**Hand-over after the customer visit: dock for a vertical-take-off survey aircraft**

The customer is a small firm that flies pipeline and grid surveys. It wants a weatherproof dock that lets a fixed-wing aircraft land, be stored, charge and leave again with nobody on site. It builds each dock to order for one site, twelve a year.

**Aircraft (bought, fixed):**
- Allow 25 kg. Span 2.82 m, length 1.4 m, height 530 mm, belly 136 mm above ground.
- It stands on two legs, 216 mm over their outsides, and on a tail fin 23 mm thick. From the legs' front to the fin's rear is 982 mm.
- A steel docking plate in the belly lies 75 mm behind the centre of gravity, with two charging sockets 72 mm apart.
- It lands within 250 mm of its mark and 10 degrees of its heading.

**Site:**
- The plot is 4.5 m across and 3.4 m along the flight corridor. The aircraft lands and leaves along the corridor.
- The closed dock is rolled by hand over smooth concrete, through a door 2.5 m wide and 2.1 m high.
- Mass with aircraft: 850 kg at most.
- It stands outdoors all year. It must open and close in winds up to 10 m/s.
- Supply is single-phase 230 V, 3.2 kW.

**Operation:**
- Fully open within one minute of the command.
- If the mains fails, it must still take in one aircraft and close. With no power at all, one person must be able to close it.
- Walkers and technicians come close. No finger may be crushed; ISO 13854 applies.
- From the front right corner, the technician wants to see the working parts beside the landing surface without opening anything.

**Cost:** about 45,000 euros each to build, including whatever tooling the first year needs.

**Design reasoning**

## A wing wider than the door

The wing spans 2.82 m and lands across the corridor, but the closed dock must pass a 2.5 m door. Either the dock is built about 3 m wide, or the aircraft is turned before the covers shut. A 3 m dock could pass the door sideways, but its covers must open to the sides to leave the corridor free. With the same hinges and reach they would need about 4.85 m (3.0 − 2 × 0.25 + 1.26 + 1.09), and the plot has 4.5. So I need a turntable.

The deck's centre lies 105 mm ahead of the cabinet's middle. From there a quarter turn puts the front wing tip 1,521 mm from the middle (105 + 1,416), and the end plates' inner faces are at 1,455. Turning by 109 degrees brings the tip back to about 1,400.

The tail then lies to the right and reaches 1,629 mm above ground. The right roof's lining is at 1,698. The left roof covers only the low nose and part of the wing, so it is 79 mm lower and slopes almost from the ridge.

## Main choices

| Question | Chosen | Rejected, and why |
|---|---|---|
| Opening | Two covers hinged low at the sides | One lid: about 222 kg at 1 m from its hinge needs 2,200 N m. Sliding halves: they stand 1.7 m high from 1.09 m out, where the wing reaches 1.41 m |
| Placing the aircraft | Two pairs of closing bars | Funnels under the feet: at a friction of 0.6 they must be steeper than 31 degrees, so 250 mm of error needs 150 mm of depth, where the turning gear lies |
| Turning | A pad lifts the belly, then turns | A disc under the feet: over 1 m across, and charging needs something to rise to the belly anyway |
| Cover skins | Folded sheet on trusses | Moulded shells: two different moulds, repaid by twelve docks a year |

## Catching a landing 250 mm off

The end bars park with their inner faces 795 mm from the centre and close to 491, which leaves 304 mm for error. The side bars leave over 700. The side bars close on the legs, while a paddle under each meets the fin and squares the heading. Each pair hangs on opposite runs of the same belts, so one motor closes both bars symmetrically.

The feet stand outside the 720 mm disc. The pad rises 130 mm to the belly, and its 800 N magnet takes the docking plate. The aircraft balances over the pad's front edge, 75 mm ahead of the magnet. The magnet therefore resists 800 × 0.075 = 60 N m of tipping. It holds without current.

## What each axis needs

| Axis | Need | Available |
|---|---|---|
| Cover | 570 N m weight (estimated 115 kg × 9.81 × 0.506 m) + 330 N m wind (61 Pa × 1.5 × 4.65 m² × 0.78 m) = 900 | 0.64 N m × 3,600 × 0.42 = 970; peak 1,300 |
| Bar pair | 25 × 9.81 × 0.6 = 147 N | 150 N; peak 200 |
| Turntable | 16.6 kg m² × 0.35 rad/s² = 6 N m | 30 N m |
| Pad lift | (25 + about 4 kg) × 9.81 = 285 N | 600 N |

Each cover has a planetary stage (20:1), a worm (60:1) and a chain (3:1). At 3,000 rpm that gives 5 degrees a second, slowed to 2 for the last 20 degrees.

The 1,300 N m peak pulls 9.5 kN in the chain. A single one breaks at 29, and three times is too little for the one part that keeps a cover from falling. So the chain is double and breaks at 58. It pulls 29 mm from the gearbox, where a single one would pull at 20; the gearmotor's shaft and bearings are still to be checked for that. Under the chain wheel, the 45 mm shaft has two keyways. There it sees about 114 MPa of bending (9.5 kN × 75 mm / 6,260 mm³) and 86 MPa of shear, together about 190 MPa in S355. The keyways' notch effect and fatigue aren't in that sum and must be worked out before release.

Only the rear end is driven. The 60 × 4 torque tube carries half the weight's torque forward, and alone it would wind up 0.9 degrees (285 N m over 2.42 m). The diagonal webs of the roof bays help to hold the two end plates in line.

## Materials and processes for a dozen a year

| Pieces | Material | Process |
|---|---|---|
| Frame | S235 tube | Sawn, welded, then drilled from templates |
| Cover pans, roof bays, walls | 5052-H32, mostly 2 and 3 mm | Laser; pans and bays folded |
| Hub trusses | 6061-T6, 8 mm | Laser, pin holes drilled in a jig |
| Torque tubes, stub shafts | S355 | Sawn; turned; welded |
| Hubs | C45 | Turned, broached |
| Deck frame | 6063-T6 slotted profile | Sawn, most ends tapped |
| Bars; sliders | 6063-T6 tube; 5052-H32 | Sawn; laser and folded |
| Paddles, rail stops | Acetal | Laser, drilled |
| Belt wheel | 6061-T6 | Turned, then milled |
| Cores in roof and end plates | Rigid foam | Laser |
| Louvres | PA12 | Printed from nylon powder, painted |
| Service pane, skirt window | Polycarbonate | Laser |

The cost aim rules out moulds. It also favours repeats: both floor halves are one piece, and so are both deck sheets. The wall screws' holes in posts and rails are drilled after welding, so distortion does not move them.

The frame can be steel because it stays low and still. The covers cannot: the same sheets in steel would weigh 2.9 times as much, and the drives would no longer lift them.

## Fingers, rain and a dead supply

The metal of the shut covers is drawn 26 mm apart; ISO 13854 asks for 25. Safety edges fill the closing line, and others run along the skirts. A tripped edge bars only the direction that closes on someone, so the cover can back off. Four stop buttons cut power to all drives. Open covers hide the two in the side walls, so the front and rear walls have one each.

Rain falls through the open deck, so the base is a wet room. The floor drains, the controls sit in a gasketed box with filtered ventilation, and the heater has a hood. Rubber blades close the covers against the walls.

The supply carries 1,500 W for drives and controls, 1,000 W for charging and 400 W for heating. With conversion losses that is about 3.2 kW. A 48 V, 12 Ah battery holds 576 Wh, and moving both covers once takes about 4 Wh (2 × 288 W × 22 s). With no power, a knob lifts the brake and about 40 turns of a crank move a cover.

## Cables

Power and signals run in separate ducts along the floor. The turntable's cables hang in a loop beneath it, and the pad's cable is a spiral that stretches with the lift. The safety edges' lead loops round the rear hub and then runs inside the hollow end plate to the closing edges; a branch outside the plate serves the skirt's edge.

## Assembly and service

1. Weld, drill and coat the frame; drop in the two shafts; fit gearmotors and chains.
2. Rivet on the floor, fit the dollies, then lower in the control box.
3. Build the deck on a bench with bars, turntable and pad, and hoist it in by four folding rings.
4. Fit walls and shaft seals, then end plates, roof bays and edge seals.

At the front right, a black panel guards the lower bay. A clear pane above it, and a window opposite in the right cover's skirt, show the deck's drive belt with the dock shut.

## Check against the brief

| Target | Verdict |
|---|---|
| Plot 4.5 × 3.4 m | Met: 4.0 m open, 3.04 m long over the aerial |
| Door 2.5 × 2.1 m | Met: 2.22 × 1.72 m closed, with the castors swivelled out |
| 850 kg with aircraft | To be weighed. The first estimate was 625 kg; my sum of the pieces is higher, about 750 |
| Rolls by hand | Missed on uneven ground, where two dollies carry it all, 375 kg each. Their jacks stand 54.5 mm off the middle lengthwise and 17.5 mm crosswise, so the worst-placed castor bears 375 × 149.5 / 190 × 112.5 / 190 = 175 kg, rated 100. The castors must be stronger, or the jacks centred; the push is to be tested |
| 25 kg aircraft | Met by calculation on the lift. Not shown for the bars: at a friction of 0.6, 3 N are left for the drag of rails and belts. That must be measured, and the gearing lowered if it is more |
| Landing error 250 mm, 10 degrees | Room for about 290 mm with the aircraft 10 degrees askew; squaring to be tested |
| Open in one minute | Met: 22 s each, 44 s in turn |
| Wind 10 m/s | To be tested: 900 against 970 N m leaves 7 % for the seals' friction; the peak of 1,300 is in reserve |
| 230 V, 3.2 kW | Not shown: beside the heater, 2,800 W must yield 2,500, so power supply and charger need 89 % efficiency. Their data sheets must confirm it, or charging must pause while the drives run |
| Taking in an aircraft after mains failure | To be tested. The cooler is fed ahead of the battery and stops with the mains, as its 200 W alone would drain the battery in 2.9 h (576 Wh / 200 W). With the 24 V converter at its full 144 W, the battery lasts under 4 h (576 / 144, less losses and the drivers' standby). That is still to be checked against the longest flight |
| Closing by hand without power | Missed so far: an open cover surrounds the crank's hole, which must be reached from above, over the rear end plate. It can work only with the deck empty or the aircraft already stowed. Turntable and lift have no crank, so an aircraft not yet turned must first be pushed round on its feet. That takes 147 N × 0.5 m = 74 N m, or about 50 N at the wing tip, which must end within the 55 mm left before the end plate. The crank must act through the middle of the rear wall, which the covers leave free; room for angle gears past the chain is to be checked. For an aircraft that the magnet already holds, a knob in the rear wall lifts the turntable's brake. Straight behind the brake, the right cover's hub plate would close over the knob and leave a finger 14 mm, so it sits lower and nearer the middle, 108 mm clear of the shut plate's edge. The push that the turntable then takes through the 320:1 gearing is to be tested |
| ISO 13854 | Covers: metal gap not shown, as 1 mm must take up all tolerances and the buffers' squeeze; a wider gap is to be worked out. Edge forces to be tested. Centring bars and pad: missed; they press with up to 200 and 1,000 N and have no safety edges. Safety scanners must stop them and the turntable when someone comes within reach; their fields and price are to be worked out |
| Weather | Rain to be tested; frost still open, see below |
| View of the working parts | Met: the shut right cover's skirt lies before the pane from 885 mm above ground upward, so its front bay has a window from 931 to 1,330 mm, crossed by two struts. From a metre away, the line of sight to the belt's lower run crosses the skirt below 1,100 mm. The window costs about 0.3 m² of foam |
| 45,000 euros | Not costed: pieces, bought units, labour and tooling must be priced before release; served by laser-cut sheet, repeated pieces and no moulds |

Weak spots, all still open:
- The cabinet walls and hub plates are not insulated. About 14 m² of bare cabinet at 5 W/m²K loses 70 W per kelvin, so the 400 W heater holds only about 6 K above outside. The LiFePO4 battery must not be charged below freezing, so the cabinet needs insulation or the battery its own heater; the customer must name the site's lowest temperature.
- The aircraft depends on the magnet to stay level on the pad. This can't stay: the pad must reach forward past the centre of gravity, how far to be worked out from the wind on the wing.
- If the side bars overrun, their paddles meet before the rail stops act. The centre stops must be widened to act first.

The model below doesn't have the scanners, the longer pad, the wider stops, the wider gap between the covers, the insulation or battery heater, the mended dollies and the rear crank yet. They must be in before it is released.

design.py (build123d, millimetres) builds the pieces and their assembly, and ends with product, the parts list, where each made piece names the folder of its shop programs. Its other words: bodies: what moves as one, the first standing still; joins: how the copies of a body hold; joints: a tree, each at 0 in the pose drawn; stops: copies that meet at the end of a range; couples: gears, screws, belts and cables; cables: drawn only; order: each copy with the way it comes from, and how far; show: about six seconds of the product at work; bends: pressed aside as the other moves; carries: the load of its use; yearly: how many are made in a year; spec: the ratings, loads, sizes and flows of such a product; drives: what moves each axis; tools: tool points with their payload; unit: two parts of one bought reducer or screw. Part 1 of 6:

FILE: design.py
"""Clamshell dock for a fixed-wing VTOL aircraft: two covers, four centring bars, and a turntable with a lifting pad."""
import math
from collections import defaultdict
from contextlib import contextmanager
from functools import partial
from itertools import pairwise

from build123d import *


LEFT, RIGHT = FRONT, REAR = BOTH = (-1, 1)
X, Y, Z = Vector(1, 0, 0), Vector(0, 1, 0), Vector(0, 0, 1)
PITCH = {3: 0.5, 4: 0.7, 5: 0.8, 6: 1, 8: 1.25, 10: 1.5, 12: 1.75, 14: 2}
CLEAR = {3: 3.4, 4: 4.5, 5: 5.5, 6: 6.6, 8: 9, 10: 11, 12: 13, 14: 15.5}
HEXAGON = {3: 5.5, 4: 7, 6: 10, 10: 16, 12: 18, 14: 21}
NUT_H = {4: 3.2, 6: 5.2, 10: 8.4, 12: 10.8, 14: 12.8}  # ISO 4032
LOCK_NUT_H = {4: 5, 6: 7, 10: 11.4, 14: 17}  # with its nylon insert
RIVET_HOLE, SEAM_HOLE = 5.1, 6.7  # for ISO 15977 blind rivets 4.8 and 6.4, with room for the powder
BARE_RIVET_HOLE, BAR_HOLE = 4.9, 6.5  # for the same in anodised and bare pieces
RIVET_NUT = {6: (9, 14), 12: (16, 22)}  # hole, length
WASHER = {6: (6.4, 18, 1.6), 10: (10.5, 30, 2.5)}  # ISO 7093
NUT_RIM = 0.6  # a rivet nut's head stands this far off its tube

# Frame of welded tube; sections are width, height, wall
FRAME_X, FRAME_Y, FRAME_TOP = 985, 1397, 1100
POST, SILL, WAIST, BEARER, RIM = (75, 75, 3), (50, 50, 3), (50, 50, 2), (100, 75, 2), (25, 60, 2)
POST_BOTTOM, SILL_Z, WAIST_Z, BEARER_TOP = 222, 257, 785, 836
SILL_BOTTOM, SILL_TOP = SILL_Z - SILL[1] / 2, SILL_Z + SILL[1] / 2
END_SPAN, SIDE_SPAN, FLOOR_SPAN = 2 * (FRAME_X - POST[0]), 2 * (FRAME_Y - POST[0]), 2 * (FRAME_X - SILL[0])
CAP_T, FOOT_T, VENT = 3, 12, 6
BEAM_Y = 1000  # floor beams lie here and in the middle
FLOOR_T = 1.2
FLOOR_RIVETS_X, FLOOR_RIVETS_Y, FLOOR_LAP = (-780, -260, 260, 780), (350, 750, 1150), 12

# Castor dollies
DOLLY, DOLLY_T, DOLLY_X, DOLLY_Y = 260, 8, 965, 1305
CASTOR_PITCH, CASTOR_H, CASTOR_WHEEL, CASTOR_TRAIL = 190, 82, 50, 22
JACK_X, JACK_Y, JACK_TOP, JACK_LENGTH = FRAME_X - POST[0] / 2, FRAME_Y - POST[0] / 2, 248, 180  # M12, class A4-80

# Walls and what they carry
WALL_T, WALL_HALF, WALL_BOTTOM, WALL_TOP, SIDE_WALL_FROM = 2, 960, 200, 1097, 35
WALL_IN = FRAME_Y + NUT_RIM
WALL_OUT = WALL_IN + WALL_T
WALL_PITCH, TOP_ROW, TAB_Z, SIDE_FIRST = 231, 1060, 915, 85
POST_SCREW = FRAME_X - 4 * WALL_PITCH
SIDE_PITCH = (FRAME_Y - POST_SCREW - SIDE_FIRST) / 6
END_SCREWS = [(k * WALL_PITCH, z) for z, row in ((TOP_ROW, range(-4, 5)), (WAIST_Z, (-4, -2, 2, 4)), (SILL_Z, (-4, -3, -2, -1, 1, 2, 3, 4))) for k in row]
SIDE_SCREWS = [(SIDE_FIRST + k * SIDE_PITCH, z) for z, row in ((TOP_ROW, range(7)), (TAB_Z, (0,)), (WAIST_Z, (0, 6)), (SILL_Z, (0, 2, 4, 6))) for k in row]
SERVICE_SCREW, SERVICE_LAP, SERVICE_EAR = (390, WAIST_Z), 10, 13  # the service panel laps the bearer, and has an ear at each screw there
SERVICE_SCREWS = [spot for spot in SIDE_SCREWS if spot[1] <= WAIST_Z] + [SERVICE_SCREW]
PANE_BOTTOM, PANE_ROW, PANE_HOLE = 801, 816, 9  # the clear pane above it has room to expand on its screws
PANE_NUTS = [(SIDE_FIRST + 400 * k, PANE_ROW) for k in range(4)]
PANE_SCREWS = [spot for spot in SIDE_SCREWS if spot[1] == TOP_ROW] + PANE_NUTS
LOUVRE, LOUVRE_X, LOUVRE_Z = (230, 300), 273, 434
LOUVRE_RIM, LOUVRE_T, LOUVRE_DEPTH, LOUVRE_LAP = 5, 2, 28, 2.5  # the frame: face, wall, depth, and lap on the wall
SLATS, SLAT_T = 15, 3  # they fall outward at 45 degrees; the thickness is taken upright
LOUVRE_POST, LOUVRE_PILOT, LOUVRE_SCREWS = 12, (3.3, 18), [(x * 105, y * 110) for x in BOTH for y in BOTH]
LEAD_HOLE, LEAD_AT, LEAD_DROP = 9, (-10, -100), 36  # the data lead leaves the plenum here, and drops between the lowest slats
PLENUM_T, PLENUM_DEPTH = 1.5, 60
FAN, FAN_T, FAN_BORE, FAN_PITCH = 140, 25, 135, 124.5  # 140 mm fan
AERIAL_Z, AERIAL_BASE, AERIAL_SAG = 850, (30, 6), 3
AERIAL = [(AERIAL_BASE[1], 28, 38), (24, 25, 19), (135, 22, 15)]  # teardrop sections: distance from the wall, width, drop to the point
BUTTON_HOLE, SIDE_STOP, FRONT_STOP, REAR_STOP, RESET_AT, SOUNDER_AT = 22.3, (1230, 650), (0, 700), (0, 700), (80, 700), (-80, 700)  # IEC 60947-5-1
INLET_AT, MAST_SOCKETS, CRANK_HOLE = (330, 315), [(-230, 420), (-290, 420)], 20
BREAKER, BREAKER_AT, BREAKER_PITCH, BREAKER_GLANDS = (180, 130, 80), (270, 420), (204, 110), (-60, -20, 20, 60)  # in the rear wall
HOOD, HOOD_T = (392, 180, 120), 1.5  # over the heater
COOLER, COOLER_Z, COOLER_PITCH = (160, 280), 490, (185, 240)

# Covers, drawn closed from their pivots: outward, then upward
PIVOT_X, PIVOT_Z = 822, 412
OPEN = {LEFT: 80, RIGHT: 81}
SWING = max(OPEN.values())
FINGER_GAP = 26  # left between the metal of the shut covers: ISO 13854 asks for 25
SPLIT, SEAM, SKIRT = FINGER_GAP / 2 - PIVOT_X, 473, 250
HUB_OUTLINE = [(-820, SEAM), (-159, -216), (21, -216), (239, -7), (SKIRT, SEAM)]
END_OUTLINE = {LEFT: [(SKIRT, SEAM), (SKIRT, 911), (-656, 1222), (SPLIT, 1222), (SPLIT, SEAM)],  # slopes over the aircraft's nose
               RIGHT: [(SKIRT, SEAM), (SKIRT, 964), (-153, 1301), (SPLIT, 1301), (SPLIT, SEAM)]}  # stays high over its tail
HUB_SPACES, END_SPACES = (4, 1, 1, 1, 1, 4), {LEFT: (2, 4, 1, 4, 4), RIGHT: (2, 2, 3, 4, 4)}  # between the screws of each run
HUB_SCREW_EDGES, HUB_RIM_SCREW, HUB_SEAM_SCREW = (28, 32, 32, 32, 34), (211, 173), 166
HUB_RIMS, HUB_WEB, HUB_DISC = (50, 55, 55, 58, 62), 44, 145
SPOKE_ANGLES, CROSS_WEB = (65, 149.5, 250, 325), ((-390, 31), (190, 436))  # four spokes and a cross web leave six windows
# From the skirt, slope, top, closing edge and seam of an end plate; the safety edge makes up part of the closing rim
END_RIMS, END_WEB_ENDS, END_SCREW_EDGES = (48, 48, 48, 34, 38), (48, 48, 48, 30, 46), (28, 28, 28, 18, 22)
END_WEB, ROOF_RIM, ROOF_WEB, WINDOW_R = 36, 46, 34, 13
SCREW_EDGE, RIVET_EDGE, SEAM_BOLTS = END_SCREW_EDGES[0], 25, (-680, -470, -260, -50, 160)
PAN_T, SKIN_T, CORE, END_TRUSS_T, HUB_TRUSS_T, BAY_T = 3, 0.6, 40, 2, 8, 2
END_T = PAN_T + 2 * SKIN_T + CORE + END_TRUSS_T
END_FOAM, END_FOAM_EDGE, ROOF_FOAM, ROOF_SKIN = 20, 36, 12, 0.5  # rigid foam between the white skins
ROOF_T = BAY_T + 2 * ROOF_SKIN + ROOF_FOAM
SIGHT_T, SIGHT_HOLE = 1.5, 7  # clear sheets of the window in the right skirt, with room to expand on their rivets
PANEL_EDGE, KNEE_GAP, LIP_GAP = 4.5, 0.5, 8  # from a roof panel to the bay's end, to the middle of a knee, and to the skirt's and ridge's edges
BAY, BAY_FLANGE, BAY_TAPER, BAY_RELIEF, SKIRT_LIP, RIDGE_LIP = 968, 45, 60, 6, 22, {LEFT: 28, RIGHT: 60}
SEAM_GASKET, SEAM_GAP = 2, 1.6  # between the flanges of the bays, free and squeezed
BAY_PITCH, ROOF_Y = BAY + SEAM_GAP, 1.5 * BAY + 2 * SEAM_GAP
COVER_Y = ROOF_Y + END_T
RIDGE_FLANGE, RIDGE_FLANGE_GAP = (65, 944), 2.5  # stiffens the left ridge from inside, as the ridge strip does the right
RIDGE_FLAT, RIDGE_DROP, RIDGE_GAP = 50, 40, 10
RIDGE_PATH = [Vector(-4 - RIDGE_DROP, -RIDGE_DROP), Vector(-4, 0), Vector(RIDGE_FLAT, 0)]
TAPE_W, TAPE_T = 36, 0.8  # the bright band over the joint of the ridge strips

# Safety edges and seals of the covers
JAMB, JAMB_FIN = (40, 10, 734), 7  # on the closing edge of each end plate: width, height, length; its fin seals on the one opposite
BULB, BULB_GRIP = 24, 12  # pushed over the tip of the ridge strip, so that rubber leads the metal
EDGE, EDGE_LENGTH, EDGE_GLAND = 20, 2860, (760, 560)  # along each skirt, which leads as the cover opens; the leads' glands in the rear wall
LEAF_Z, LEAF_REACH, LEAF_T = 1248, 42, 1.2  # the ridge seal lies on the left roof with about 15 N a metre
BLADE_T, BLADE_GRIP, BLADE_PRESS, CARRIER_T = 1.5, 7, 0.3, 1.5  # rubber blades in aluminium carriers close the covers to the walls
END_CARRIER, END_CARRIER_EAR = (25, 10), 7  # an angle under the screws along the seam: foot and height; how far it passes a screw
END_BLADE = (1 - PIVOT_X, SKIRT - ROOF_T - 1)  # from the middle of the dock to the lining
SKIRT_CARRIER, SKIRT_RIVET, SKIRT_RIVETS = (24, 3, 2890), (SKIRT - 13, 15), (-400, 0, 400)  # its rivets: place on the lip, and distance from its mouth
HUB_LEAD, HUB_LEAD_HOLE = (-112, 66), 8  # the edges' lead enters the hollow hub plate here

# Cover shafts and drives
SHAFT_D, SHAFT_PLAY, TUBE_D, TUBE_WALL = 45, 0.03, 60, 4
SHOULDER_Y, STUB_SEAT, STUB_COLLAR, STUB_PLUG, COLLAR_D = 1230, 250, 20, 50, 54
KEY, KEY_DEPTH, KEYS_AT = (14, 9, 56), 5.5, (31, 216)  # DIN 6885 A
KEY_TOP = SHAFT_D / 2 - KEY_DEPTH + KEY[1]
KEYWAY_TOP = KEY_TOP + 0.3
HUB_FLANGE, HUB_FLANGE_T, HUB_BOSS, HUB_IN, HUB_OUT, HUB_CIRCLE, HUB_GRUB = 130, 15, 70, 39, 31, 100, 24
HUB_PIN, NUT_RING = (10, 22), (124, 10)  # diameter, length
STUB_PIN, STUB_PIN_AT, ROCKER_PIN = (8, TUBE_D), -STUB_COLLAR - STUB_PLUG / 2, (5, 24)  # they clock stubs and rockers for welding
HUB_Y = COVER_Y - END_T + END_TRUSS_T - HUB_TRUSS_T
BEARING_Y, BEARING_PITCH, BEARING_FOOT, BEARING_GRUB, PLATE_T = FRAME_Y - SILL[0], 105, 18, 44.2, 8  # UCF209
LIP_SEAL, HOLDER_D, HOLDER_T, HOLDER_CIRCLE, WALL_BORE = (62, 8), 98, 12, 80, 54  # DIN 3760
HOLDER_BORE, HOLDER_FLOAT = SHAFT_D + 0.3, 12  # the holder centres itself on the shaft, and its screws float in the wall's holes
ROCKER_ARM, ROCKER_DROP, ROCKER_HUB, ROCKER_T, BUFFER = 138, 42, 96, 10, (40, 30)
SWITCH_X, SWITCH_Z, SENSOR_T, SENSOR_RIVET, RING_D = 90, PIVOT_Z - ROCKER_DROP + 3, 2, 45, 102  # a switch trips within 2 degrees of its stop
READER_SCREWS = [(k * 14, -RING_D / 2 - 20) for k in BOTH]
CHAIN_PITCH, ROLLER_D, ROW_W, ROW_PITCH, LINKS, WHEEL_TEETH, PINION_TEETH = 19.05, 12.07, 10.8, 19.46, 68, 45, 15  # ISO 606 12B-2
TOOTH_W = ROW_PITCH + ROW_W  # over both rows of teeth
WHEEL_HUB, PINION_HUB = (90, 60), (70, 50)
WORM_Y, WORM_HEIGHT, WORM_CENTRES, WORM_FEET, WORM_SHAFT = 1160, 86, 75, (190, 84), 30
BED_X, BED_LENGTH = (-138, 124), FRAME_Y - BEAM_Y
WORM_BASE, TENSION_AT, TENSION_LUG = (220, 112, 12), (30, 7), (40, 30)
BRAKE_AT, BRAKE_LEVER = -345, 64
GUARD_T, GUARD_W, GUARD_Y, GUARD_SCREWS = 2, 74, SHOULDER_Y + WHEEL_HUB[1] + 4, [(-50, 18), (70, 18)]

# Deck of 40 x 40 profile with 8 mm slots
DECK_Y, DECK_HALF, DECK_TOP, DECK_T, DECK_HOLE = -105, 915, 1096, 3, 4.8
PROFILE, SLOT_LIP, KEY_HOLE = 40, 3, 7
BEAM_AT, BEAM_LENGTH = DECK_HALF - PROFILE / 2, 2 * (DECK_HALF - PROFILE)
UPPER_Z, LOWER_Z = DECK_TOP - DECK_T - PROFILE / 2, BEARER_TOP + PROFILE / 2
JOIST_AT, CARRIER_AT = 395, 150  # beams round the disc and under the turntable
PANEL_T, PANEL_SET, PANEL_H, PANEL_Z = 1.5, 4, UPPER_Z - LOWER_Z - PROFILE, (UPPER_Z + LOWER_Z) / 2
DECK_SCREWS = [(BEAM_AT, y) for y in (-840, -440, 0, 440, 840)] + [(x, k * y) for k in BOTH for x, y in ((60, BEAM_AT), (480, BEAM_AT), (100, JOIST_AT), (640, JOIST_AT))]
DRAIN_D, DRAIN_PITCH, EYE_AT, EYE_HINGE, EYE_STUD = 6, 72, (660, 730), 4.5, 60
EYE_ON_JOIST = EYE_AT[1] - (BEAM_AT + JOIST_AT) / 2
BRACKET_AT, BRACKET_T, BRACKET_SCREW = 500, 4, 30

# Centring bars: the side bars run along x, the end bars along y
BAR, BAR_LENGTH, BAR_RIVETS = (40, 12, 2), 1874, (902, 924)
BAR_HOME, BAR_SHUT = 840, 120  # the ends of a bar's travel, from the deck's middle
PARKED = {"side": BAR_HOME, "end": 815}
BAR_TOP = {"side": DECK_TOP + 24, "end": DECK_TOP + 45}
RAIL, RAIL_SEAT, RAIL_PITCH, RAIL_SCREWS = 15, 9.7, 60, (-780, -600, -420, -240, -120, 120, 240, 420, 600, 780)  # size 15 profile rail
CARRIAGE_H, CARRIAGE_PITCH, STRIP, STOP_BLOCK = 28, 26, (15, 6), (20, 30)
SLIDER_W, SLIDER_T, SLIDER_REACH, CLAMP_AT = 150, 3, 56, 55
CLAMP, CLAMP_SCREWS, CLAMP_THREAD, CAP_SCREWS, CAP_SCREW_AT = (40, 26, 14), 6, 10, 14, 7
BLOCK, BLOCK_H, BLOCK_FOOT, BLOCK_PITCH, PACKER_T = (71, 16), 19, 6, 56, 15  # KP001 pillow blocks
AXLE_D, AXLE_AT, IDLE_AT = 12, 837, 828  # the idle axles slide 10 further out in the slots to tension the belts
AXLE_Z = {"side": UPPER_Z - PROFILE / 2 - BLOCK_H, "end": UPPER_Z - PROFILE / 2 - BLOCK_H - PACKER_T}
PULLEY_TEETH, PULLEY_D, PULLEY_OUT, PULLEY_PIN = 18, 27.5, 26.5, 21  # HTD 5M
BELT_W, BELT_T, BELT_AT, BELT_PITCH = 9, 1.75, 8, 5
GROOVE, GROOVES = (3, 11, 2.2), [BELT_PITCH * k for k in range(-3, 4)]  # in a belt clamp: width, length, depth
GEARHEAD, GEARHEAD_PITCH, GEARHEAD_PIN, GEARHEAD_SCREWS = 68, (54, 44), 42, (55, 95)
SKID_AT, SKID_T = 330, 6
SLIDER_SLOT, SLIDER_SLOT_AT, SLIDER_HOLE_AT = (44, 5), (46, 31), 12  # in the face of a side slider
STOP_FOOT, STOP_TOP = 16, 62
TAB_RISE, TAB_ROOT, TAB_CRANK, TAB_KNEE = 35, 58, 18, 28  # the upright tab on each side: height, where it starts, how far and from where it is cranked
CORNER_BLOCK, CORNER_AT, CORNER_RIVETS = (24, 38, 15), 14, (10, 28)  # on the front end of each front slider
FLAG, FLAG_T, FLAG_WING = (26, 35), 1.5, 39  # its cover: width and height of the upright; the top reaches outward
PADDLE, PADDLE_T, PADDLE_AT, PADDLE_RIVET = (100, 70), 6, 397, 35  # each side bar reaches for the fin with one

# Turntable and pad
DISC_D, DISC_T, DISC_GAP = 720, 5, 2
LEDGE, LEDGE_LENGTH, LEDGE_SCREW = (60, 30, 5), 300, 120  # angles whose slide pads catch the rim of the disc
LEDGE_TOP = DECK_TOP - DISC_T - 0.5 - SKID_T
PAD, PAD_T, PAD_GAP, CELL, CELL_PITCH = (310, 440), 6, 0.5, 42, 52
BASE_T, BASE_Z, BASE_SCREWS = 8, LOWER_Z + PROFILE / 2, (-150, 100, 350)
SLEW_BORE, SLEW_SPLIT, SLEW_D, SLEW_H, SLEW_STEP, SLEW_INNER, SLEW_OUTER = 160, 210, 260, 30, 3, 178, 242
TABLE_TEETH, TABLE_D, TABLE_T, TABLE_PILOT, TOOTH_GAP = 96, 243.1, 20, 3, (3.6, 5.4)  # HTD 8M
DRIVER_TEETH, DRIVER_D, TABLE_CENTRES, TABLE_MOTOR_PITCH, COUNTERBORE, COUNTERBORE_D = 24, 59.75, 306, 50, 8, 11
TABLE_BRAKE = (38, -187)  # where the pull cable holds the brake's lever, from the motor's flange
TABLE_KNOB = (-200, 500)  # in the rear wall, where a hand stays clear of the right cover's hub plate
TABLE_Z = BASE_Z + BASE_T + SLEW_H + SLEW_STEP
PILLAR_D, PILLAR_CIRCLE, PILLAR_LENGTH = 20, 200, DECK_TOP - DISC_T - TABLE_Z - TABLE_T
PILLAR_M, ROD_M, ROD_THREAD, ROD_HOLE = 6, 8, 16, 20  # threads in the ends of pillars and rods
ROD_D, ROD_AT, ROD_LENGTH, LIFT = 16, 58, 524, 300
BUSH_D, BUSH_FLANGE, BUSH_PITCH, NEMA_23, NEMA_PILOT = 28, 6, (31, 22), 47.14, 38.1
YOKE_T, LIFT_NUT_D, LIFT_NUT_PITCH = 12, 22, 32
MAGNET, MAGNET_Y, MAGNET_SCREWS, DISC_WINDOW = (30, 90, 30), -145, [(0, k * 54) for k in BOTH], (112, 130)
CONTACTS, CONTACT_D, CONTACT_CONE, CONTACT_PROUD = [(k * 36, MAGNET_Y) for k in BOTH], 16, (16, 6, 10), 11.5  # cone: radii and height
SEAT_SENSOR = (34, MAGNET_Y - 38)
RODS, TABLE_WAYS, CLIP_AT = [(0, k * ROD_AT) for k in BOTH], [(k * 55, 0) for k in BOTH], (-12, -105)
BUSH_SCREWS = [(u, y + v) for _, y in RODS for u in (-BUSH_PITCH[0] / 2, BUSH_PITCH[0] / 2) for v in (-BUSH_PITCH[1] / 2, BUSH_PITCH[1] / 2)]
PILOT_D, MOTOR_BORE, BUSH_BORE = SLEW_BORE - 0.2, NEMA_PILOT + 0.3, BUSH_D + 0.2

# Control box, whose units have a place, a size and a number of terminals
BOX, BOX_H, BOX_T, BOX_LIP, BOX_X = (500, 1060), 170, 2, 24, 380
BOX_SCREWS = [(x * 210, y * BEAM_Y / 2) for x in BOTH for y in BOTH]
LID_SCREWS = [(k * (BOX[0] / 2 + 14), y) for k in BOTH for y in range(-480, 481, 240)] + [(x * 120, k * (BOX[1] / 2 + 14)) for k in BOTH for x in BOTH]
CHASSIS_T, CHASSIS_GAP, EAR = 4, 8, 12
GASKET_T, LID_STOP, LID_DRIP = 3, (10, 2), 16  # the stops let the sponge be squeezed by a third
FILTER, FILTER_T, FILTER_HOLE, FILTER_PITCH, FILTER_Z = 116, 8, 92, 104, 98
GLANDS, GLAND_PITCH, GLAND_Z, SMALL_GLANDS = 21, 48, 410, (11,)  # M20, and M12 for a single thin cable
DUCT, DUCT_X, DUCT_LENGTH = (60, 40, 2), 35, 2200
BOARD, BOARD_T, BOARD_AT, BOARD_HOLES, BOARD_POST = (160, 100), 1.6, (-125, -5), [(x, k * 45) for x in (-75, 0, 75) for k in BOTH], 10
BOARD_TERMINALS = {"supply": (-58, -42), "stop": (-38, -42), "charge": (-18, -42), "blowers": (20, -42), "bus": (55, -42), "left cover": (-53, 42), "right cover": (-21, 42),
                   "release": (20, 42), "home": (54, 42)}
PLUG_PITCH, SOCKET_H = 5.08, 10.2
UNITS = {"Mains terminals": ([(170, -420)], (40, 70, 50), 6),
         "Power supply": ([(125, -220)], (127, 278, 84), 5),
         "Backup module": ([(12, -280)], (40, 110, 90), 7),
         "Fuse block": ([(-35, -150)], (44, 110, 60), 10),
         "Battery": ([(125, 85)], (170, 300, 90), 2),
         "Charger": ([(110, 370)], (127, 230, 41), 6),
         "Computer": ([(-120, -405)], (170, 130, 55), 8),
         "Converter": ([(-125, -275)], (159, 97, 38), 4),
         "Safety relay": ([(-195, -145)], (25, 130, 95), 13),
         "Edge relay": ([(26, -145)], (25, 120, 95), 6),
         "Contactor": ([(-120, -184), (-120, -102), (70, -420)], (60, 80, 70), 8),
         "Cover driver": ([(-175, 140), (-60, 140)], (84, 140, 40), 10),
         "Servo driver": ([(-175, 280), (-60, 280), (-175, 410)], (76, 118, 34), 9),
         "Stepper driver": ([(-60, 410)], (76, 118, 34), 9)}

# Earth points, masked when the pieces are coated
LUG_T, LUG_LENGTH = 0.8, 20
EARTH_X, ROCKER_EARTH, DECK_EARTH, WALL_EARTH, BOX_EARTH, CHASSIS_EARTH = 722, (-28, 61), -600, (420, 330), (150, 125), (0, -480)

# The aircraft, standing on z = 0; fuselage rows are y, half width, bottom, top
BELLY, WING_Z, BOOM_X, BOOM_Z, ROTORS_Y, GEAR_Y = 136, 266, 407, 210, (-741, 132), -546
AIRCRAFT_Y, STOW_TURN = -31, -109
GRIP, FIN_GRIP = {"side": 108, "end": 491}, 11.5  # the bars close on legs and fin, and the paddles on the fin's sides set the heading
TIP_LIGHTS, WING_JOINT, AILERON, WING_SERVO = [(k * 1410, WING_Z + 12) for k in BOTH], 169, [(630, -268), (1220, -280)], 911
PROBES = [(k * 150, -410) for k in BOTH]
FUSELAGE = [(-876, 27, 184, 238), (-850, 50, 170, 255), (-810, 73, 156, 271), (-750, 93, 144, 286), (-680, 104, 138, 296), (-600, 108, 133, 301),
            (-510, 108, 133, 302), (-420, 108, 133, 302), (-330, 108, 133, 302), (-240, 106, 133, 302), (-150, 99, 138, 301), (-60, 85, 153, 299),
            (30, 67, 177, 295), (120, 53, 195, 290), (210, 47, 203, 286), (300, 45, 205, 284), (390, 42, 207, 282), (450, 36, 212, 278), (480, 26, 221, 269)]
WING = [(0, -490, -205, 0), (280, -490, -205, 0), (560, -488, -207, 0), (850, -468, -220, -2), (1100, -448, -232, -4), (1240, -432, -238, -4),
        (1320, -400, -232, 0), (1380, -335, -215, 7), (1412, -255, -200, 12)]  # x, leading edge, trailing edge, rise
TAIL, TAIL_ANGLE, TAIL_Z = [(0, 200, 465), (280, 265, 478), (520, 322, 488), (560, 350, 486), (578, 410, 480)], 29, 248


# Sketches and features that many pieces share

def at(point, way=Z, along=None):
    """The place at a point whose z axis is way, and whose x axis is along."""
    way = Vector(way)
    return Plane(point, x_dir=along if along is not None else Y if abs(way.X) > 0.99 else X if abs(way.X) < 0.01 else way.cross(Y), z_dir=way).location


def way_of(place):
    return place.z_axis.direction


def ring(d, count, first=0):
    return [tuple((X * d / 2).rotate(Axis.Z, first + 360 * k / count))[:2] for k in range(count)]


def corners(w, h):
    return [(-w / 2, -h / 2), (w / 2, -h / 2), (w / 2, h / 2), (-w / 2, h / 2)]


def edges_of(outline):
    return list(pairwise(Vector(p) for p in [*outline, outline[0]]))


def mitre(before, point, after, first, second):
    """Where two edges meet once they are moved to their left by first and second."""
    a, b = (point - before).normalized(), (after - point).normalized()
    if first == second:
        return point + Z.cross(a + b) * first / (1 + a.dot(b))
    return point + (b * first - a * second) / a.cross(b).Z


def inset(outline, by):
    points = [Vector(p) for p in outline]
    by = by if isinstance(by, tuple) else (by,) * len(points)
    return [mitre(points[k - 1], p, points[(k + 1) % len(points)], by[k - 1], by[k]) for k, p in enumerate(points)]


def spaced(outline, spaces):
    return [tuple(a + (b - a) * k / n)[:2] for (a, b), n in zip(edges_of(outline), spaces) for k in range(n)]


def rounded(outline, radii=0):
    """A polygon with a radius at each corner."""
    points, runs = [Vector(p) for p in outline], []
    for k, (p, r) in enumerate(zip(points, radii if isinstance(radii, list) else [radii] * len(points))):
        a, b = (points[k - 1] - p).normalized(), (points[(k + 1) % len(points)] - p).normalized()
        half = math.radians(a.get_angle(b)) / 2
        runs.append((p + a * r / math.tan(half), p + (a + b).normalized() * (r / math.sin(half) - r), p + b * r / math.tan(half)) if r else (p,))
    edges = []
    for before, run in pairwise([runs[-1], *runs]):
        if before[-1] != run[0]:
            edges.append(Edge.make_line(before[-1], run[0]))
        if len(run) > 1:
            edges.append(Edge.make_three_point_arc(*run))
    return Face(Wire(edges))


def bent(path, t, radius=None):
    """The section of a sheet that lies to the left of a path; the inside radius is bend_radius(t) unless given."""
    points, r = [Vector(p) for p in path], radius or bend_radius(t)
    knees = list(zip(points, points[1:], points[2:]))
    other = [points[0] + Z.cross(points[1] - points[0]).normalized() * t, *(mitre(*knee, t, t) for knee in knees), points[-1] + Z.cross(points[-1] - points[-2]).normalized() * t]
    outside = [(b - a).cross(c - b).Z > 0 for a, b, c in knees]
    return rounded(points + other[::-1], [0, *(r + t * o for o in outside), 0, 0, *(r + t * (not o) for o in outside[::-1]), 0])


def bend_radius(t):
    return t if t < 3 else t + 1


def flange(a, b, t, height, lip=0, taper=0, plane=Plane.XY):
    """Folds up the edge from a to b of a sheet that lies to its left; a lip turns outward at the top."""
    along, reach = (b - a).normalized(), bend_radius(t) + t
    length, section = (b - a).length - 1, Plane(a + along * 0.5, x_dir=along.cross(Z), z_dir=-along)
    path = [(0, 0), (reach, 0), *([(reach, height - t), (reach + lip, height - t)] if lip else [(reach, height)])]
    wall = extrude(plane * (section * bent(path, t)), length, dir=plane.from_local_coords(along) - plane.origin, mode=Mode.PRIVATE)
    for end, way in ((0, -1), (-length, 1)) if taper else ():
        wedge = Face(Wire.make_polygon([(0, reach + 1, end), (0, height, end + way * taper), (0, height, end)]))
        wall -= plane * (section * Solid.extrude(wedge, X * reach))
    add(wall)


def pan(outline, t, height, lip=0):
    """A sheet with all its edges folded up; one that runs into a sharp corner stops short, to leave room for the punch."""
    floor = inset(outline, bend_radius(t) + t)
    extrude(rounded(floor), t, dir=Z)
    for (a, b), (_, c) in zip(edges_of(floor), edges_of(floor[1:] + floor[:1])):
        along = (b - a).normalized()
        flange(a, b + along * 2.8 * height * min(along.dot((c - b).normalized()), 0), t, height, lip)


def block(x, y, z, mode=Mode.ADD):
    """A box between the limits given; a single number is a width about zero."""
    limits = [v if isinstance(v, tuple) else (-v / 2, v / 2) for v in (x, y, z)]
    with Locations(tuple(sum(v) / 2 for v in limits)):
        Box(*(abs(b - a) for a, b in limits), mode=mode)


def boss(d, z0, z1, spots=((0, 0),), plane=Plane.XY, mode=Mode.ADD):
    with Locations(*(plane.location * Pos(x, y, (z0 + z1) / 2) for x, y in spots)):
        Cylinder(d / 2, abs(z1 - z0), mode=mode)


def holes(d, z0, z1, spots=((0, 0),), plane=Plane.XY):
    boss(d, z0, z1, spots, plane, Mode.SUBTRACT)


def countersinks(m, hole, top, spots):
    """Through holes for ISO 10642 screws."""
    with Locations(*((x, y, top) for x, y in spots)):
        CounterSinkHole(hole / 2, 1.12 * m, top, 90)


def slots(length, width, z0, z1, spots, plane=Plane.XY, turn=0):
    with BuildSketch(plane.offset(z0), mode=Mode.PRIVATE) as sketch:
        with Locations(*spots):
            SlotOverall(length, width, turn)
    extrude(sketch.sketch, z1 - z0, dir=plane.z_dir, mode=Mode.SUBTRACT)


def hexagon(flats, z0, z1, mode=Mode.ADD):
    extrude(Pos(0, 0, z0) * rounded(ring(flats / math.cos(math.pi / 6), 6)), z1 - z0, dir=Z, mode=mode)


def turned(profile):
    """Revolves a profile of radii and heights about z."""
    revolve(Plane.XZ * rounded(profile), Axis.Z)


def tube(section, length):
    """Rectangular tube along x; its outer side is -y."""
    w, h, wall = section
    extrude(Plane.YZ * (rounded(corners(w, h), 2 * wall) - rounded(corners(w - 2 * wall, h - 2 * wall), wall)), length / 2, dir=X, both=True)


def tube_holes(section, d, spots, side):
    w, h, wall = section
    if side == "outer":
        holes(d, w / 2 - wall - 1, w / 2, spots, Plane.XZ)
    else:
        sign = 1 if side == "top" else -1
        holes(d, sign * (h / 2 - wall - 1), sign * h / 2, spots)


def windows(opening, webs, width, disc=0):
    """What is cut out of a truss."""
    with BuildSketch(mode=Mode.PRIVATE) as sketch:
        add(rounded(opening))
        for a, b in webs:
            a, b = Vector(a), Vector(b)
            with Locations((a + b) / 2):
                Rectangle((b - a).length + width, width, math.degrees(math.atan2(b.Y - a.Y, b.X - a.X)), mode=Mode.SUBTRACT)
        if disc:
            Circle(disc / 2, mode=Mode.SUBTRACT)
        fillet(sketch.vertices(), WINDOW_R)
    return sketch.sketch


# Frame

def end_row(z, middle):
    return [(x, z - middle) for x, height in END_SCREWS if height == z and abs(x) < END_SPAN / 2]


def side_row(z, middle):
    return [(k * y, z - middle) for y, height in SIDE_SCREWS for k in BOTH if height == z and y < SIDE_SPAN / 2]


def make_corner_post():
    w, _, wall = POST
    rows = [z - POST_BOTTOM for z in (SILL_Z, WAIST_Z, TOP_ROW)]
    with BuildPart() as post:
        extrude(rounded(corners(w, w), 2 * wall) - rounded(corners(w - 2 * wall, w - 2 * wall), wall), FRAME_TOP - CAP_T - POST_BOTTOM, dir=Z)
        holes(RIVET_NUT[6][0], w / 2 - wall - 1, w / 2, [(POST_SCREW - w / 2, z) for z in rows], Plane.XZ)
        holes(RIVET_NUT[6][0], wall + 1 - w / 2, -w / 2, [(POST_SCREW - w / 2, z) for z in rows], Plane.YZ)
    return post.part


def make_post_cap():
    with BuildPart() as cap:
        extrude(rounded(corners(*POST[:2]), 2 * POST[2]), CAP_T, dir=Z)
    return cap.part


def make_foot_plate():
    with BuildPart() as plate:
        extrude(rounded(corners(*POST[:2]), 2 * POST[2]), FOOT_T, dir=Z)
        holes(12, 0, FOOT_T)
    return plate.part


def make_end_sill():
    with BuildPart() as sill:
        tube(SILL, END_SPAN)
        tube_holes(SILL, RIVET_NUT[6][0], end_row(SILL_Z, SILL_Z), "outer")
        tube_holes(SILL, RIVET_HOLE, [(x, 0) for x in FLOOR_RIVETS_X], "bottom")
    return sill.part


def make_end_waist():
    with BuildPart() as rail:
        tube(WAIST, END_SPAN)
        tube_holes(WAIST, RIVET_NUT[6][0], end_row(WAIST_Z, WAIST_Z), "outer")
    return rail.part


def make_end_rim():
    with BuildPart() as rim:
        tube(RIM, END_SPAN)
        tube_holes(RIM, RIVET_NUT[6][0], end_row(TOP_ROW, FRAME_TOP - RIM[1] / 2), "outer")
    return rim.part


def make_side_sill():
    with BuildPart() as sill:
        tube(SILL, SIDE_SPAN)
        tube_holes(SILL, RIVET_NUT[6][0], side_row(SILL_Z, SILL_Z), "outer")
        tube_holes(SILL, RIVET_NUT[12][0], [(k * BEAM_Y, 0) for k in BOTH], "top")
        tube_holes(SILL, RIVET_HOLE, [(k * y, 0) for y in FLOOR_RIVETS_Y for k in BOTH], "bottom")
    return sill.part


def make_deck_bearer():
    with BuildPart() as bearer:
        tube(BEARER, SIDE_SPAN)
        tube_holes(BEARER, RIVET_NUT[6][0], side_row(WAIST_Z, BEARER_TOP - BEARER[1] / 2), "outer")
        tube_holes(BEARER, RIVET_NUT[6][0], [(-y, z - BEARER_TOP + BEARER[1] / 2) for y, z in (SERVICE_SCREW, *PANE_NUTS)], "outer")
        across = FRAME_X - BEARER[0] / 2 - DECK_HALF - BRACKET_SCREW
        tube_holes(BEARER, RIVET_NUT[6][0], [(k * BRACKET_AT, across) for k in BOTH], "top")
    return bearer.part


def make_side_rim():
    with BuildPart() as rim:
        tube(RIM, SIDE_SPAN)
        tube_holes(RIM, RIVET_NUT[6][0], side_row(TOP_ROW, FRAME_TOP - RIM[1] / 2), "outer")
    return rim.part


def make_lower_strut():
    with BuildPart() as strut:
        tube(WAIST, BEARER_TOP - BEARER[1] - SILL_TOP)
        tube_holes(WAIST, VENT, [(0, 0)], "top")
    return strut.part


def make_upper_strut():
    with BuildPart() as strut:
        tube(RIM, FRAME_TOP - RIM[1] - BEARER_TOP)
        holes(VENT, 0, -RIM[0], plane=Plane.XZ)
    return strut.part


def make_wall_tab():
    reach = SIDE_FIRST - RIM[1] / 2
    with BuildPart() as tab:
        extrude(rounded([(-reach, -20), (20, -20), (20, 20), (-reach, 20)], [0, 8, 8, 0]), CAP_T, dir=Z)
        holes(RIVET_NUT[6][0], 0, CAP_T)
    return tab.part


def make_floor_beam():
    with BuildPart() as beam:
        tube(SILL, FLOOR_SPAN)
        tube_holes(SILL, RIVET_NUT[12][0], [(k * (PIVOT_X - ROCKER_ARM), 0) for k in BOTH], "top")
        tube_holes(SILL, RIVET_NUT[6][0], [(k * (BOX_X + x), 0) for x, y in BOX_SCREWS if y > 0 for k in BOTH] + [(k * EARTH_X, 0) for k in BOTH], "top")
        tube_holes(SILL, RIVET_HOLE, [(k * DUCT_X, 0) for k in BOTH], "top")
        tube_holes(SILL, RIVET_HOLE, [(side * PIVOT_X + k * SENSOR_RIVET, 0) for side in BOTH for k in BOTH], "outer")
        tube_holes(SILL, RIVET_HOLE, [(x, k * FLOOR_LAP) for x in FLOOR_RIVETS_X for k in BOTH], "bottom")
    return beam.part


def make_bearing_plate():  # the shaft drops into its slot
    half, low, top, gap = END_SPAN / 2 - PIVOT_X, SILL_TOP - PIVOT_Z, 78, SHAFT_D + 15
    with BuildPart() as plate:
        extrude(rounded([(-half, low), (half, low), (half, top), (-half, top)], [0, 0, 8, 8]), PLATE_T, dir=Z)
        holes(gap, 0, PLATE_T)
        block(gap, (0, top), (0, PLATE_T), Mode.SUBTRACT)
        holes(CLEAR[14], 0, PLATE_T, corners(BEARING_PITCH, BEARING_PITCH))
    return plate.part


def make_drive_bed():  # the gearmotor slides in its slots
    near = BEAM_Y - WORM_Y - 12
    with BuildPart() as bed:
        extrude(rounded([(BED_X[0], near), (BED_X[1], near), (BED_X[1], near + BED_LENGTH), (BED_X[0], near + BED_LENGTH)], 8), PLATE_T, dir=Z)
        slots(CLEAR[10] + 16, CLEAR[10], 0, PLATE_T, corners(*WORM_FEET))
        holes(6, 0, PLATE_T, [(x, GUARD_Y - WORM_Y + y) for x, y in GUARD_SCREWS])
    return bed.part


def make_tension_lug():  # its screw tensions the chain and bears its pull
    with BuildPart() as lug:
        extrude(rounded(corners(*TENSION_LUG), 4), FOOT_T, dir=Z)
        holes(10, 0, FOOT_T)
    return lug.part


def make_dolly_plate():
    with BuildPart() as plate:
        extrude(rounded(corners(DOLLY, DOLLY), 10), DOLLY_T, dir=Z)
        holes(CLEAR[10], 0, DOLLY_T, corners(CASTOR_PITCH, CASTOR_PITCH))
        holes(CLEAR[12], 0, DOLLY_T, [(JACK_X - DOLLY_X, JACK_Y - DOLLY_Y)])
    return plate.part


# Walls

def floor_rivets():
    return [(x, y) for x in FLOOR_RIVETS_X for y in (FLOOR_LAP, FRAME_Y - SILL[0] / 2)] + [(k * (FRAME_X - SILL[0] / 2), y) for k in BOTH for y in FLOOR_RIVETS_Y]


def make_floor():
    x, y, notch_x, notch_y = FRAME_X - 6, FRAME_Y - 6, END_SPAN / 2 - 6, SIDE_SPAN / 2 - 6
    with BuildPart() as floor:
        extrude(rounded([(-x, 1), (x, 1), (x, notch_y), (notch_x, notch_y), (notch_x, y), (-notch_x, y), (-notch_x, notch_y), (-x, notch_y)], 3), FLOOR_T, dir=Z)
        holes(RIVET_HOLE, 0, FLOOR_T, floor_rivets())
        holes(10, 0, FLOOR_T, [(k * u, v) for k in BOTH for u in (80, 480, 880) for v in (BEAM_Y / 2, (BEAM_Y + y) / 2)])  # every bay drains to the ground
    return floor.part


def end_wall():
    extrude(rounded([(-WALL_HALF, WALL_BOTTOM), (WALL_HALF, WALL_BOTTOM), (WALL_HALF, WALL_TOP), (-WALL_HALF, WALL_TOP)], 3), WALL_T, dir=Z)
    holes(CLEAR[6], 0, WALL_T, END_SCREWS)
    holes(HOLDER_FLOAT, 0, WALL_T, [(k * PIVOT_X + x, PIVOT_Z + y) for k in BOTH for x, y in ring(HOLDER_CIRCLE, 3, 90)])
    holes(WALL_BORE, 0, WALL_T, [(k * PIVOT_X, PIVOT_Z) for k in BOTH])


def make_front_wall():
    with BuildPart() as wall:
        end_wall()
        for middle in (-LOUVRE_X, LOUVRE_X):
            extrude(Pos(middle, LOUVRE_Z) * rounded(inset(corners(*LOUVRE), LOUVRE_LAP), 1), WALL_T, dir=Z, mode=Mode.SUBTRACT)
        holes(16.3, 0, WALL_T, [(0, AERIAL_Z)])
        holes(BUTTON_HOLE, 0, WALL_T, [FRONT_STOP])
    return wall.part


def release_knobs():
    return [(k * (WORM_X + BRAKE_AT), WORM_Z + WORM_CENTRES + BRAKE_LEVER) for k in BOTH]


def edge_glands():
    return [(k * EDGE_GLAND[0], EDGE_GLAND[1]) for k in BOTH]


def make_rear_wall():
    with BuildPart() as wall:
        end_wall()
        extrude(Pos(0, COOLER_Z) * rounded(corners(COOLER[0] + 4, COOLER[1] + 4), 3), WALL_T, dir=Z, mode=Mode.SUBTRACT)
        holes(CLEAR[6], 0, WALL_T, [(x, COOLER_Z + y) for x, y in corners(*COOLER_PITCH)])
        extrude(Pos(BREAKER_AT) * rounded(corners(BREAKER[0] + 4, BREAKER[1] + 4), 3), WALL_T, dir=Z, mode=Mode.SUBTRACT)
        holes(CLEAR[6], 0, WALL_T, [(BREAKER_AT[0] + x, BREAKER_AT[1] + y) for x, y in corners(*BREAKER_PITCH)])
        holes(BUTTON_HOLE, 0, WALL_T, [REAR_STOP, RESET_AT, SOUNDER_AT])
        holes(16.3, 0, WALL_T, MAST_SOCKETS + release_knobs() + [TABLE_KNOB])
        holes(20.3, 0, WALL_T, [INLET_AT])
        holes(12.3, 0, WALL_T, edge_glands())
        holes(CLEAR[6], 0, WALL_T, [WALL_EARTH])
    return wall.part


def side_wall(d, spot):
    with BuildPart() as wall:
        extrude(rounded([(SIDE_WALL_FROM, WALL_BOTTOM), (FRAME_Y, WALL_BOTTOM), (FRAME_Y, WALL_TOP), (SIDE_WALL_FROM, WALL_TOP)], 3), WALL_T, dir=Z)
        holes(CLEAR[6], 0, WALL_T, SIDE_SCREWS)
        holes(d, 0, WALL_T, [spot])
    return wall.part


def make_side_wall():  # a hand crank reaches the worm through its hole
    return side_wall(CRANK_HOLE, (WORM_Y, WORM_Z + WORM_CENTRES))


def make_front_side_wall():
    return side_wall(BUTTON_HOLE, SIDE_STOP)


def make_service_panel():  # guards the fourth bay below the bearer, where the shut cover does not reach
    top = BEARER_TOP - BEARER[1] + SERVICE_LAP
    with BuildPart() as panel:
        extrude(rounded([(SIDE_WALL_FROM - 20, WALL_BOTTOM), (FRAME_Y, WALL_BOTTOM), (FRAME_Y, top), (SIDE_WALL_FROM - 20, top)], 3), WALL_T, dir=Z)
        with BuildSketch():
            with Locations(*((y, top) for y, z in SERVICE_SCREWS if z > top)):
                SlotCenterToCenter(2 * (WAIST_Z - top), 2 * SERVICE_EAR, 90)
        extrude(amount=WALL_T)
        holes(CLEAR[6], 0, WALL_T, SERVICE_SCREWS)
        holes(BUTTON_HOLE, 0, WALL_T, [SIDE_STOP])
    return panel.part


def make_service_pane():  # closes that bay above the bearer, and leaves the deck's belt in sight
    with BuildPart() as pane:
        extrude(rounded([(SIDE_WALL_FROM - 20, PANE_BOTTOM), (FRAME_Y, PANE_BOTTOM), (FRAME_Y, WALL_TOP), (SIDE_WALL_FROM - 20, WALL_TOP)], 3), WALL_T, dir=Z)
        holes(PANE_HOLE, 0, WALL_T, PANE_SCREWS)
    return pane.part


def make_heater_hood():  # sheds what drips through the deck
    (length, width, height), screw = HOOD, BOX_SCREWS[-1][0]
    half = [(length / 2, height), (length / 2, 0), (screw + 12, 0)]
    with BuildPart() as hood:
        extrude(bent([(-x, y) for x, y in half[::-1]] + half, HOOD_T), width / 2, dir=Z, both=True)
        holes(CLEAR[6], -HOOD_T, 0, [(k * screw, 0) for k in BOTH], Plane.XZ)
    return hood.part


def make_louvre():
    """Lies in the wall, whose face is z = 0. Each slat has a drip nose, and the lowest runs out into the frame's sill."""
    outline, nose = corners(*LOUVRE), LOUVRE_RIM + LOUVRE_T
    opening = rounded(inset(outline, LOUVRE_RIM))
    slat = [(0, 0), (nose - SLAT_T, 0), (nose - SLAT_T + LOUVRE_DEPTH, -LOUVRE_DEPTH), (nose + LOUVRE_DEPTH, -LOUVRE_DEPTH), (LOUVRE_RIM, LOUVRE_T), (0, LOUVRE_T)]
    with BuildPart() as louvre:
        with BuildSketch(Plane.YZ):
            with Locations(*((LOUVRE[1] * (k / SLATS - 0.5), 0) for k in range(SLATS))):
                Polygon(*slat, align=None)
        extrude(amount=LOUVRE[0] / 2, both=True)
        extrude(opening, PLENUM_DEPTH, dir=Z, both=True, mode=Mode.INTERSECT)
        extrude(rounded(outline, 1) - opening, LOUVRE_T, dir=Z)
        extrude(rounded(inset(outline, LOUVRE_RIM - LOUVRE_T), 1) - opening, LOUVRE_DEPTH, dir=-Z)
        foot = -WALL_T - PLENUM_DEPTH + PLENUM_T
        boss(LOUVRE_POST, foot, -LOUVRE_DEPTH / 2, LOUVRE_SCREWS)
        holes(LOUVRE_PILOT[0], foot, foot + LOUVRE_PILOT[1], LOUVRE_SCREWS)
    return louvre.part


def make_plenum():  # screwed to the louvre's posts, it clamps the wall against the louvre's rim
    with BuildPart() as plenum:
        pan(corners(*LOUVRE), PLENUM_T, PLENUM_DEPTH)
        holes(FAN_BORE, 0, PLENUM_T)
        holes(CLEAR[4], 0, PLENUM_T, corners(FAN_PITCH, FAN_PITCH))
        holes(5, 0, PLENUM_T, LOUVRE_SCREWS)
        holes(LEAD_HOLE, 0, PLENUM_T, [LEAD_AT])
    return plenum.part


def make_seal_holder():
    r, seat, floor, bore = HOLDER_D / 2, LIP_SEAL[0] / 2, HOLDER_T - LIP_SEAL[1] - 1, HOLDER_BORE / 2
    with BuildPart() as holder:
        turned([(bore, 0), (r, 0), (r, HOLDER_T - 1), (r - 1, HOLDER_T), (seat + 0.5, HOLDER_T), (seat, HOLDER_T - 1), (seat, floor), (bore, floor)])
        holes(6, 0, HOLDER_T, ring(HOLDER_CIRCLE, 3, 90))
    return holder.part


# Covers

def hub_screws():
    *run, seam = inset(HUB_OUTLINE, HUB_SCREW_EDGES)
    return spaced([*run, HUB_RIM_SCREW, (HUB_SEAM_SCREW, seam.Y)], HUB_SPACES)


def end_screws(side):
    return spaced(inset(END_OUTLINE[side], END_SCREW_EDGES), END_SPACES[side])


def seam_screws(side):
    """Those screws of an end plate that also hold its seal."""
    return end_screws(side)[-END_SPACES[side][-1]:] + end_screws(side)[:1]


def facets(side):
    """Skirt, slope and top of a roof: the plane in the middle of each, with z inward, and its width."""
    return [(Plane((a + b) / 2, x_dir=b - a, z_dir=Z.cross(b - a)), (b - a).length) for a, b in edges_of(END_OUTLINE[side])[:3]]


def roof_screws(side):
    """Those screws of an end plate that also hold the roof."""
    rim = edges_of(inset(END_OUTLINE[side], END_SCREW_EDGES))[:3]
    return [tuple(a + (b - a) * k / n)[:2] for (a, b), n in zip(rim, END_SPACES[side]) for k in range(1, n)]


def roof_rivets(side):
    return [tuple(plane.from_local_coords((x, 0, SCREW_EDGE)))[:2] for plane, width in facets(side) for x in ((90 - width / 2, width / 2 - 90) if width > 300 else (0,))]


def panel_rivets(width):
    across = max(round(width / 235), 1)
    return spaced(corners(width - 2 * RIVET_EDGE, BAY - 2 * RIVET_EDGE), (across, 4, across, 4))


def ridge_row(side):
    """Those rivets of a top panel that run along the ridge."""
    width = facets(side)[2][1]
    return [(x, y) for x, y in panel_rivets(width) if x > width / 2 - 2 * RIVET_EDGE]


def hub_windows():
    spokes = [((0, 0), (X * math.hypot(*HUB_OUTLINE[0])).rotate(Axis.Z, angle)) for angle in SPOKE_ANGLES]
    return windows(inset(HUB_OUTLINE, HUB_RIMS), [*spokes, CROSS_WEB], HUB_WEB, HUB_DISC)


def end_windows(side):
    skirt, eave, _, ridge, apex = inset(END_OUTLINE[side], END_WEB_ENDS)
    return windows(inset(END_OUTLINE[side], END_RIMS), [(skirt, ridge), (eave, apex)], END_WEB)

def seam_holes():
    holes(CLEAR[6], -SEAM - PAN_T, PAN_T - SEAM, [(u, END_T / 2) for u in SEAM_BOLTS], Plane.XZ)


def hub_pan(mirrored):
    with BuildPart() as part:
        pan(HUB_OUTLINE, PAN_T, END_T)
        extrude(hub_windows(), PAN_T, dir=Z, mode=Mode.SUBTRACT)
        holes(CLEAR[6], 0, PAN_T, hub_screws())
        seam_holes()
        if mirrored:
            mirror(about=Plane.XY, mode=Mode.REPLACE)
    return part.part


def end_pan(side, end):
    with BuildPart() as part:
        pan(END_OUTLINE[side], PAN_T, END_T)
        extrude(end_windows(side), PAN_T, dir=Z, mode=Mode.SUBTRACT)
        holes(CLEAR[6], 0, PAN_T, end_screws(side))
        seam_holes()
        if side != end:
            mirror(about=Plane.XY, mode=Mode.REPLACE)
    return part.part


def end_truss(side):
    with BuildPart() as truss:
        extrude(rounded(inset(END_OUTLINE[side], PAN_T + 0.5), 3), END_TRUSS_T, dir=Z)
        extrude(end_windows(side), END_TRUSS_T, dir=Z, mode=Mode.SUBTRACT)
        holes(SEAM_HOLE, 0, END_TRUSS_T, end_screws(side) + roof_rivets(side))
    return truss.part


def end_skin(side):
    with BuildPart() as skin:
        extrude(rounded(inset(END_OUTLINE[side], 8), 3), SKIN_T, dir=Z)
        holes(SEAM_HOLE, 0, SKIN_T, end_screws(side) + roof_rivets(side))
    return skin.part


def end_core(side):
    with BuildPart() as core:
        extrude(rounded(inset(END_OUTLINE[side], END_FOAM_EDGE), 10), END_FOAM, dir=Z)
    return core.part


def bay_windows(width):
    a, b, c, d = corners(width - 2 * RIVET_EDGE, BAY - 2 * RIVET_EDGE)
    return windows(corners(width - 2 * ROOF_RIM, BAY - 2 * ROOF_RIM), [(a, c), (b, d)] if width > 300 else [], ROOF_WEB)


def roof_bay(side):  # the sealant that fills the reliefs at its knees is left off
    path, reach = END_OUTLINE[side][:4], bend_radius(BAY_T) + BAY_T
    with BuildPart() as bay:
        extrude(bent([(SKIRT - SKIRT_LIP, SEAM), *path, (SPLIT, path[3][1] - RIDGE_LIP[side])], BAY_T), BAY / 2 - reach, dir=Z, both=True)
        for plane, width in facets(side):
            extrude(plane * bay_windows(width), BAY_T, dir=plane.z_dir, mode=Mode.SUBTRACT)
            holes(RIVET_HOLE, 0, BAY_T, panel_rivets(width), plane)
            for a, b in edges_of(corners(width - 2 * BAY_RELIEF, BAY - 2 * reach))[::2]:
                flange(a, b, BAY_T, BAY_FLANGE, taper=BAY_TAPER, plane=plane)
        holes(SEAM_HOLE, -BAY / 2, BAY / 2, roof_screws(side) + roof_rivets(side))
        holes(RIVET_HOLE, -SEAM - BAY_T, -SEAM, [(SKIRT_RIVET[0], y) for y in SKIRT_RIVETS], Plane.XZ)
    return bay.part


def roof_layer(side, facet, t, hole=RIVET_HOLE, cut=False):
    """Skin, core or lining of a roof panel; it stands back from each knee so far that the linings just pass."""
    knees = [ROOF_T * math.tan(math.radians(a.z_dir.get_angle(b.z_dir)) / 2) + KNEE_GAP for (a, _), (b, _) in pairwise(facets(side))]
    backs, width = [LIP_GAP, *knees, LIP_GAP], facets(side)[facet][1]
    with BuildPart() as layer:
        extrude(rounded(inset(corners(width, BAY), (PANEL_EDGE, backs[facet + 1], PANEL_EDGE, backs[facet])), 3), t, dir=Z)
        holes(hole, 0, t, panel_rivets(width))
        if cut:
            extrude(bay_windows(width), t, dir=Z, mode=Mode.SUBTRACT)
    return layer.part


def seam_gasket(side):  # follows the flanges of a bay
    path, reach = [Vector(p) for p in END_OUTLINE[side][:4]], bend_radius(BAY_T) + BAY_T
    necks = [path[0] - X * reach, *(mitre(*path[k:k + 3], ROOF_T, ROOF_T) for k in (0, 1))]
    inner = [point for neck, (plane, width) in zip(necks, facets(side))
             for point in (neck, *(plane.from_local_coords((k * (width / 2 - BAY_RELIEF - BAY_TAPER), 0, BAY_FLANGE)) for k in BOTH))]
    with BuildPart() as gasket:
        extrude(rounded([*path, path[3] - Y * reach, *inner[::-1]], [0, reach, reach] + [0] * (len(inner) + 2)), SEAM_GASKET, dir=Z)
        holes(SEAM_HOLE, 0, SEAM_GASKET, roof_screws(side) + roof_rivets(side))
    return gasket.part


def make_hub_pan():
    return hub_pan(False)


def make_mirrored_hub_pan():
    return hub_pan(True)


def make_left_front_pan():
    return end_pan(LEFT, FRONT)


def make_left_rear_pan():
    return end_pan(LEFT, REAR)


def make_right_front_pan():
    return end_pan(RIGHT, FRONT)


def make_right_rear_pan():
    return end_pan(RIGHT, REAR)


def make_left_inner_truss():
    return end_truss(LEFT)


def make_right_inner_truss():
    return end_truss(RIGHT)


def make_left_end_skin():
    return end_skin(LEFT)


def make_right_end_skin():
    return end_skin(RIGHT)


def make_left_roof_bay():
    return roof_bay(LEFT)


def make_right_roof_bay():
    return roof_bay(RIGHT)


def make_left_skirt_panel():
    return roof_layer(LEFT, 0, ROOF_SKIN)


def make_left_skirt_core():
    return roof_layer(LEFT, 0, ROOF_FOAM)


def make_left_slope_panel():
    return roof_layer(LEFT, 1, ROOF_SKIN)


def make_left_slope_core():
    return roof_layer(LEFT, 1, ROOF_FOAM)


def make_left_top_panel():
    return roof_layer(LEFT, 2, ROOF_SKIN)


def make_left_top_core():
    return roof_layer(LEFT, 2, ROOF_FOAM)


def make_right_skirt_panel():
    return roof_layer(RIGHT, 0, ROOF_SKIN)


def make_right_skirt_core():
    return roof_layer(RIGHT, 0, ROOF_FOAM)


def make_clear_skirt_panel():
    return roof_layer(RIGHT, 0, SIGHT_T, SIGHT_HOLE)


def make_clear_skirt_core():  # open where the bay's sheet is open
    return roof_layer(RIGHT, 0, ROOF_T - BAY_T - 2 * SIGHT_T, cut=True)


def make_right_slope_panel():
    return roof_layer(RIGHT, 1, ROOF_SKIN)


def make_right_slope_core():
    return roof_layer(RIGHT, 1, ROOF_FOAM)


def make_right_top_panel():
    return roof_layer(RIGHT, 2, ROOF_SKIN)


def make_right_top_core():
    return roof_layer(RIGHT, 2, ROOF_FOAM)


def make_left_end_core():
    return end_core(LEFT)


def make_right_end_core():
    return end_core(RIGHT)


def make_left_seam_gasket():
    return seam_gasket(LEFT)


def make_right_seam_gasket():
    return seam_gasket(RIGHT)


def make_ridge_flange():
    middle = (facets(LEFT)[2][1] - RIDGE_FLANGE[0]) / 2 - RIDGE_FLANGE_GAP
    with BuildPart() as part:
        extrude(Pos(middle, 0) * rounded(corners(*RIDGE_FLANGE), 3), BAY_T, dir=Z)
        holes(RIVET_HOLE, 0, BAY_T, ridge_row(LEFT))
    return part.part


def make_hub_truss():
    with BuildPart() as truss:
        extrude(rounded(inset(HUB_OUTLINE, PAN_T + 0.5), 3), HUB_TRUSS_T, dir=Z)
        extrude(hub_windows(), HUB_TRUSS_T, dir=Z, mode=Mode.SUBTRACT)
        holes(CLEAR[6], 0, HUB_TRUSS_T, hub_screws())
        holes(HUB_BOSS + 0.5, 0, HUB_TRUSS_T)
        holes(CLEAR[10], 0, HUB_TRUSS_T, ring(HUB_CIRCLE, 6, 30))
        holes(HUB_PIN[0], 0, HUB_TRUSS_T, ring(HUB_CIRCLE, 2))
        holes(HUB_LEAD_HOLE, 0, HUB_TRUSS_T, [HUB_LEAD])
    return truss.part
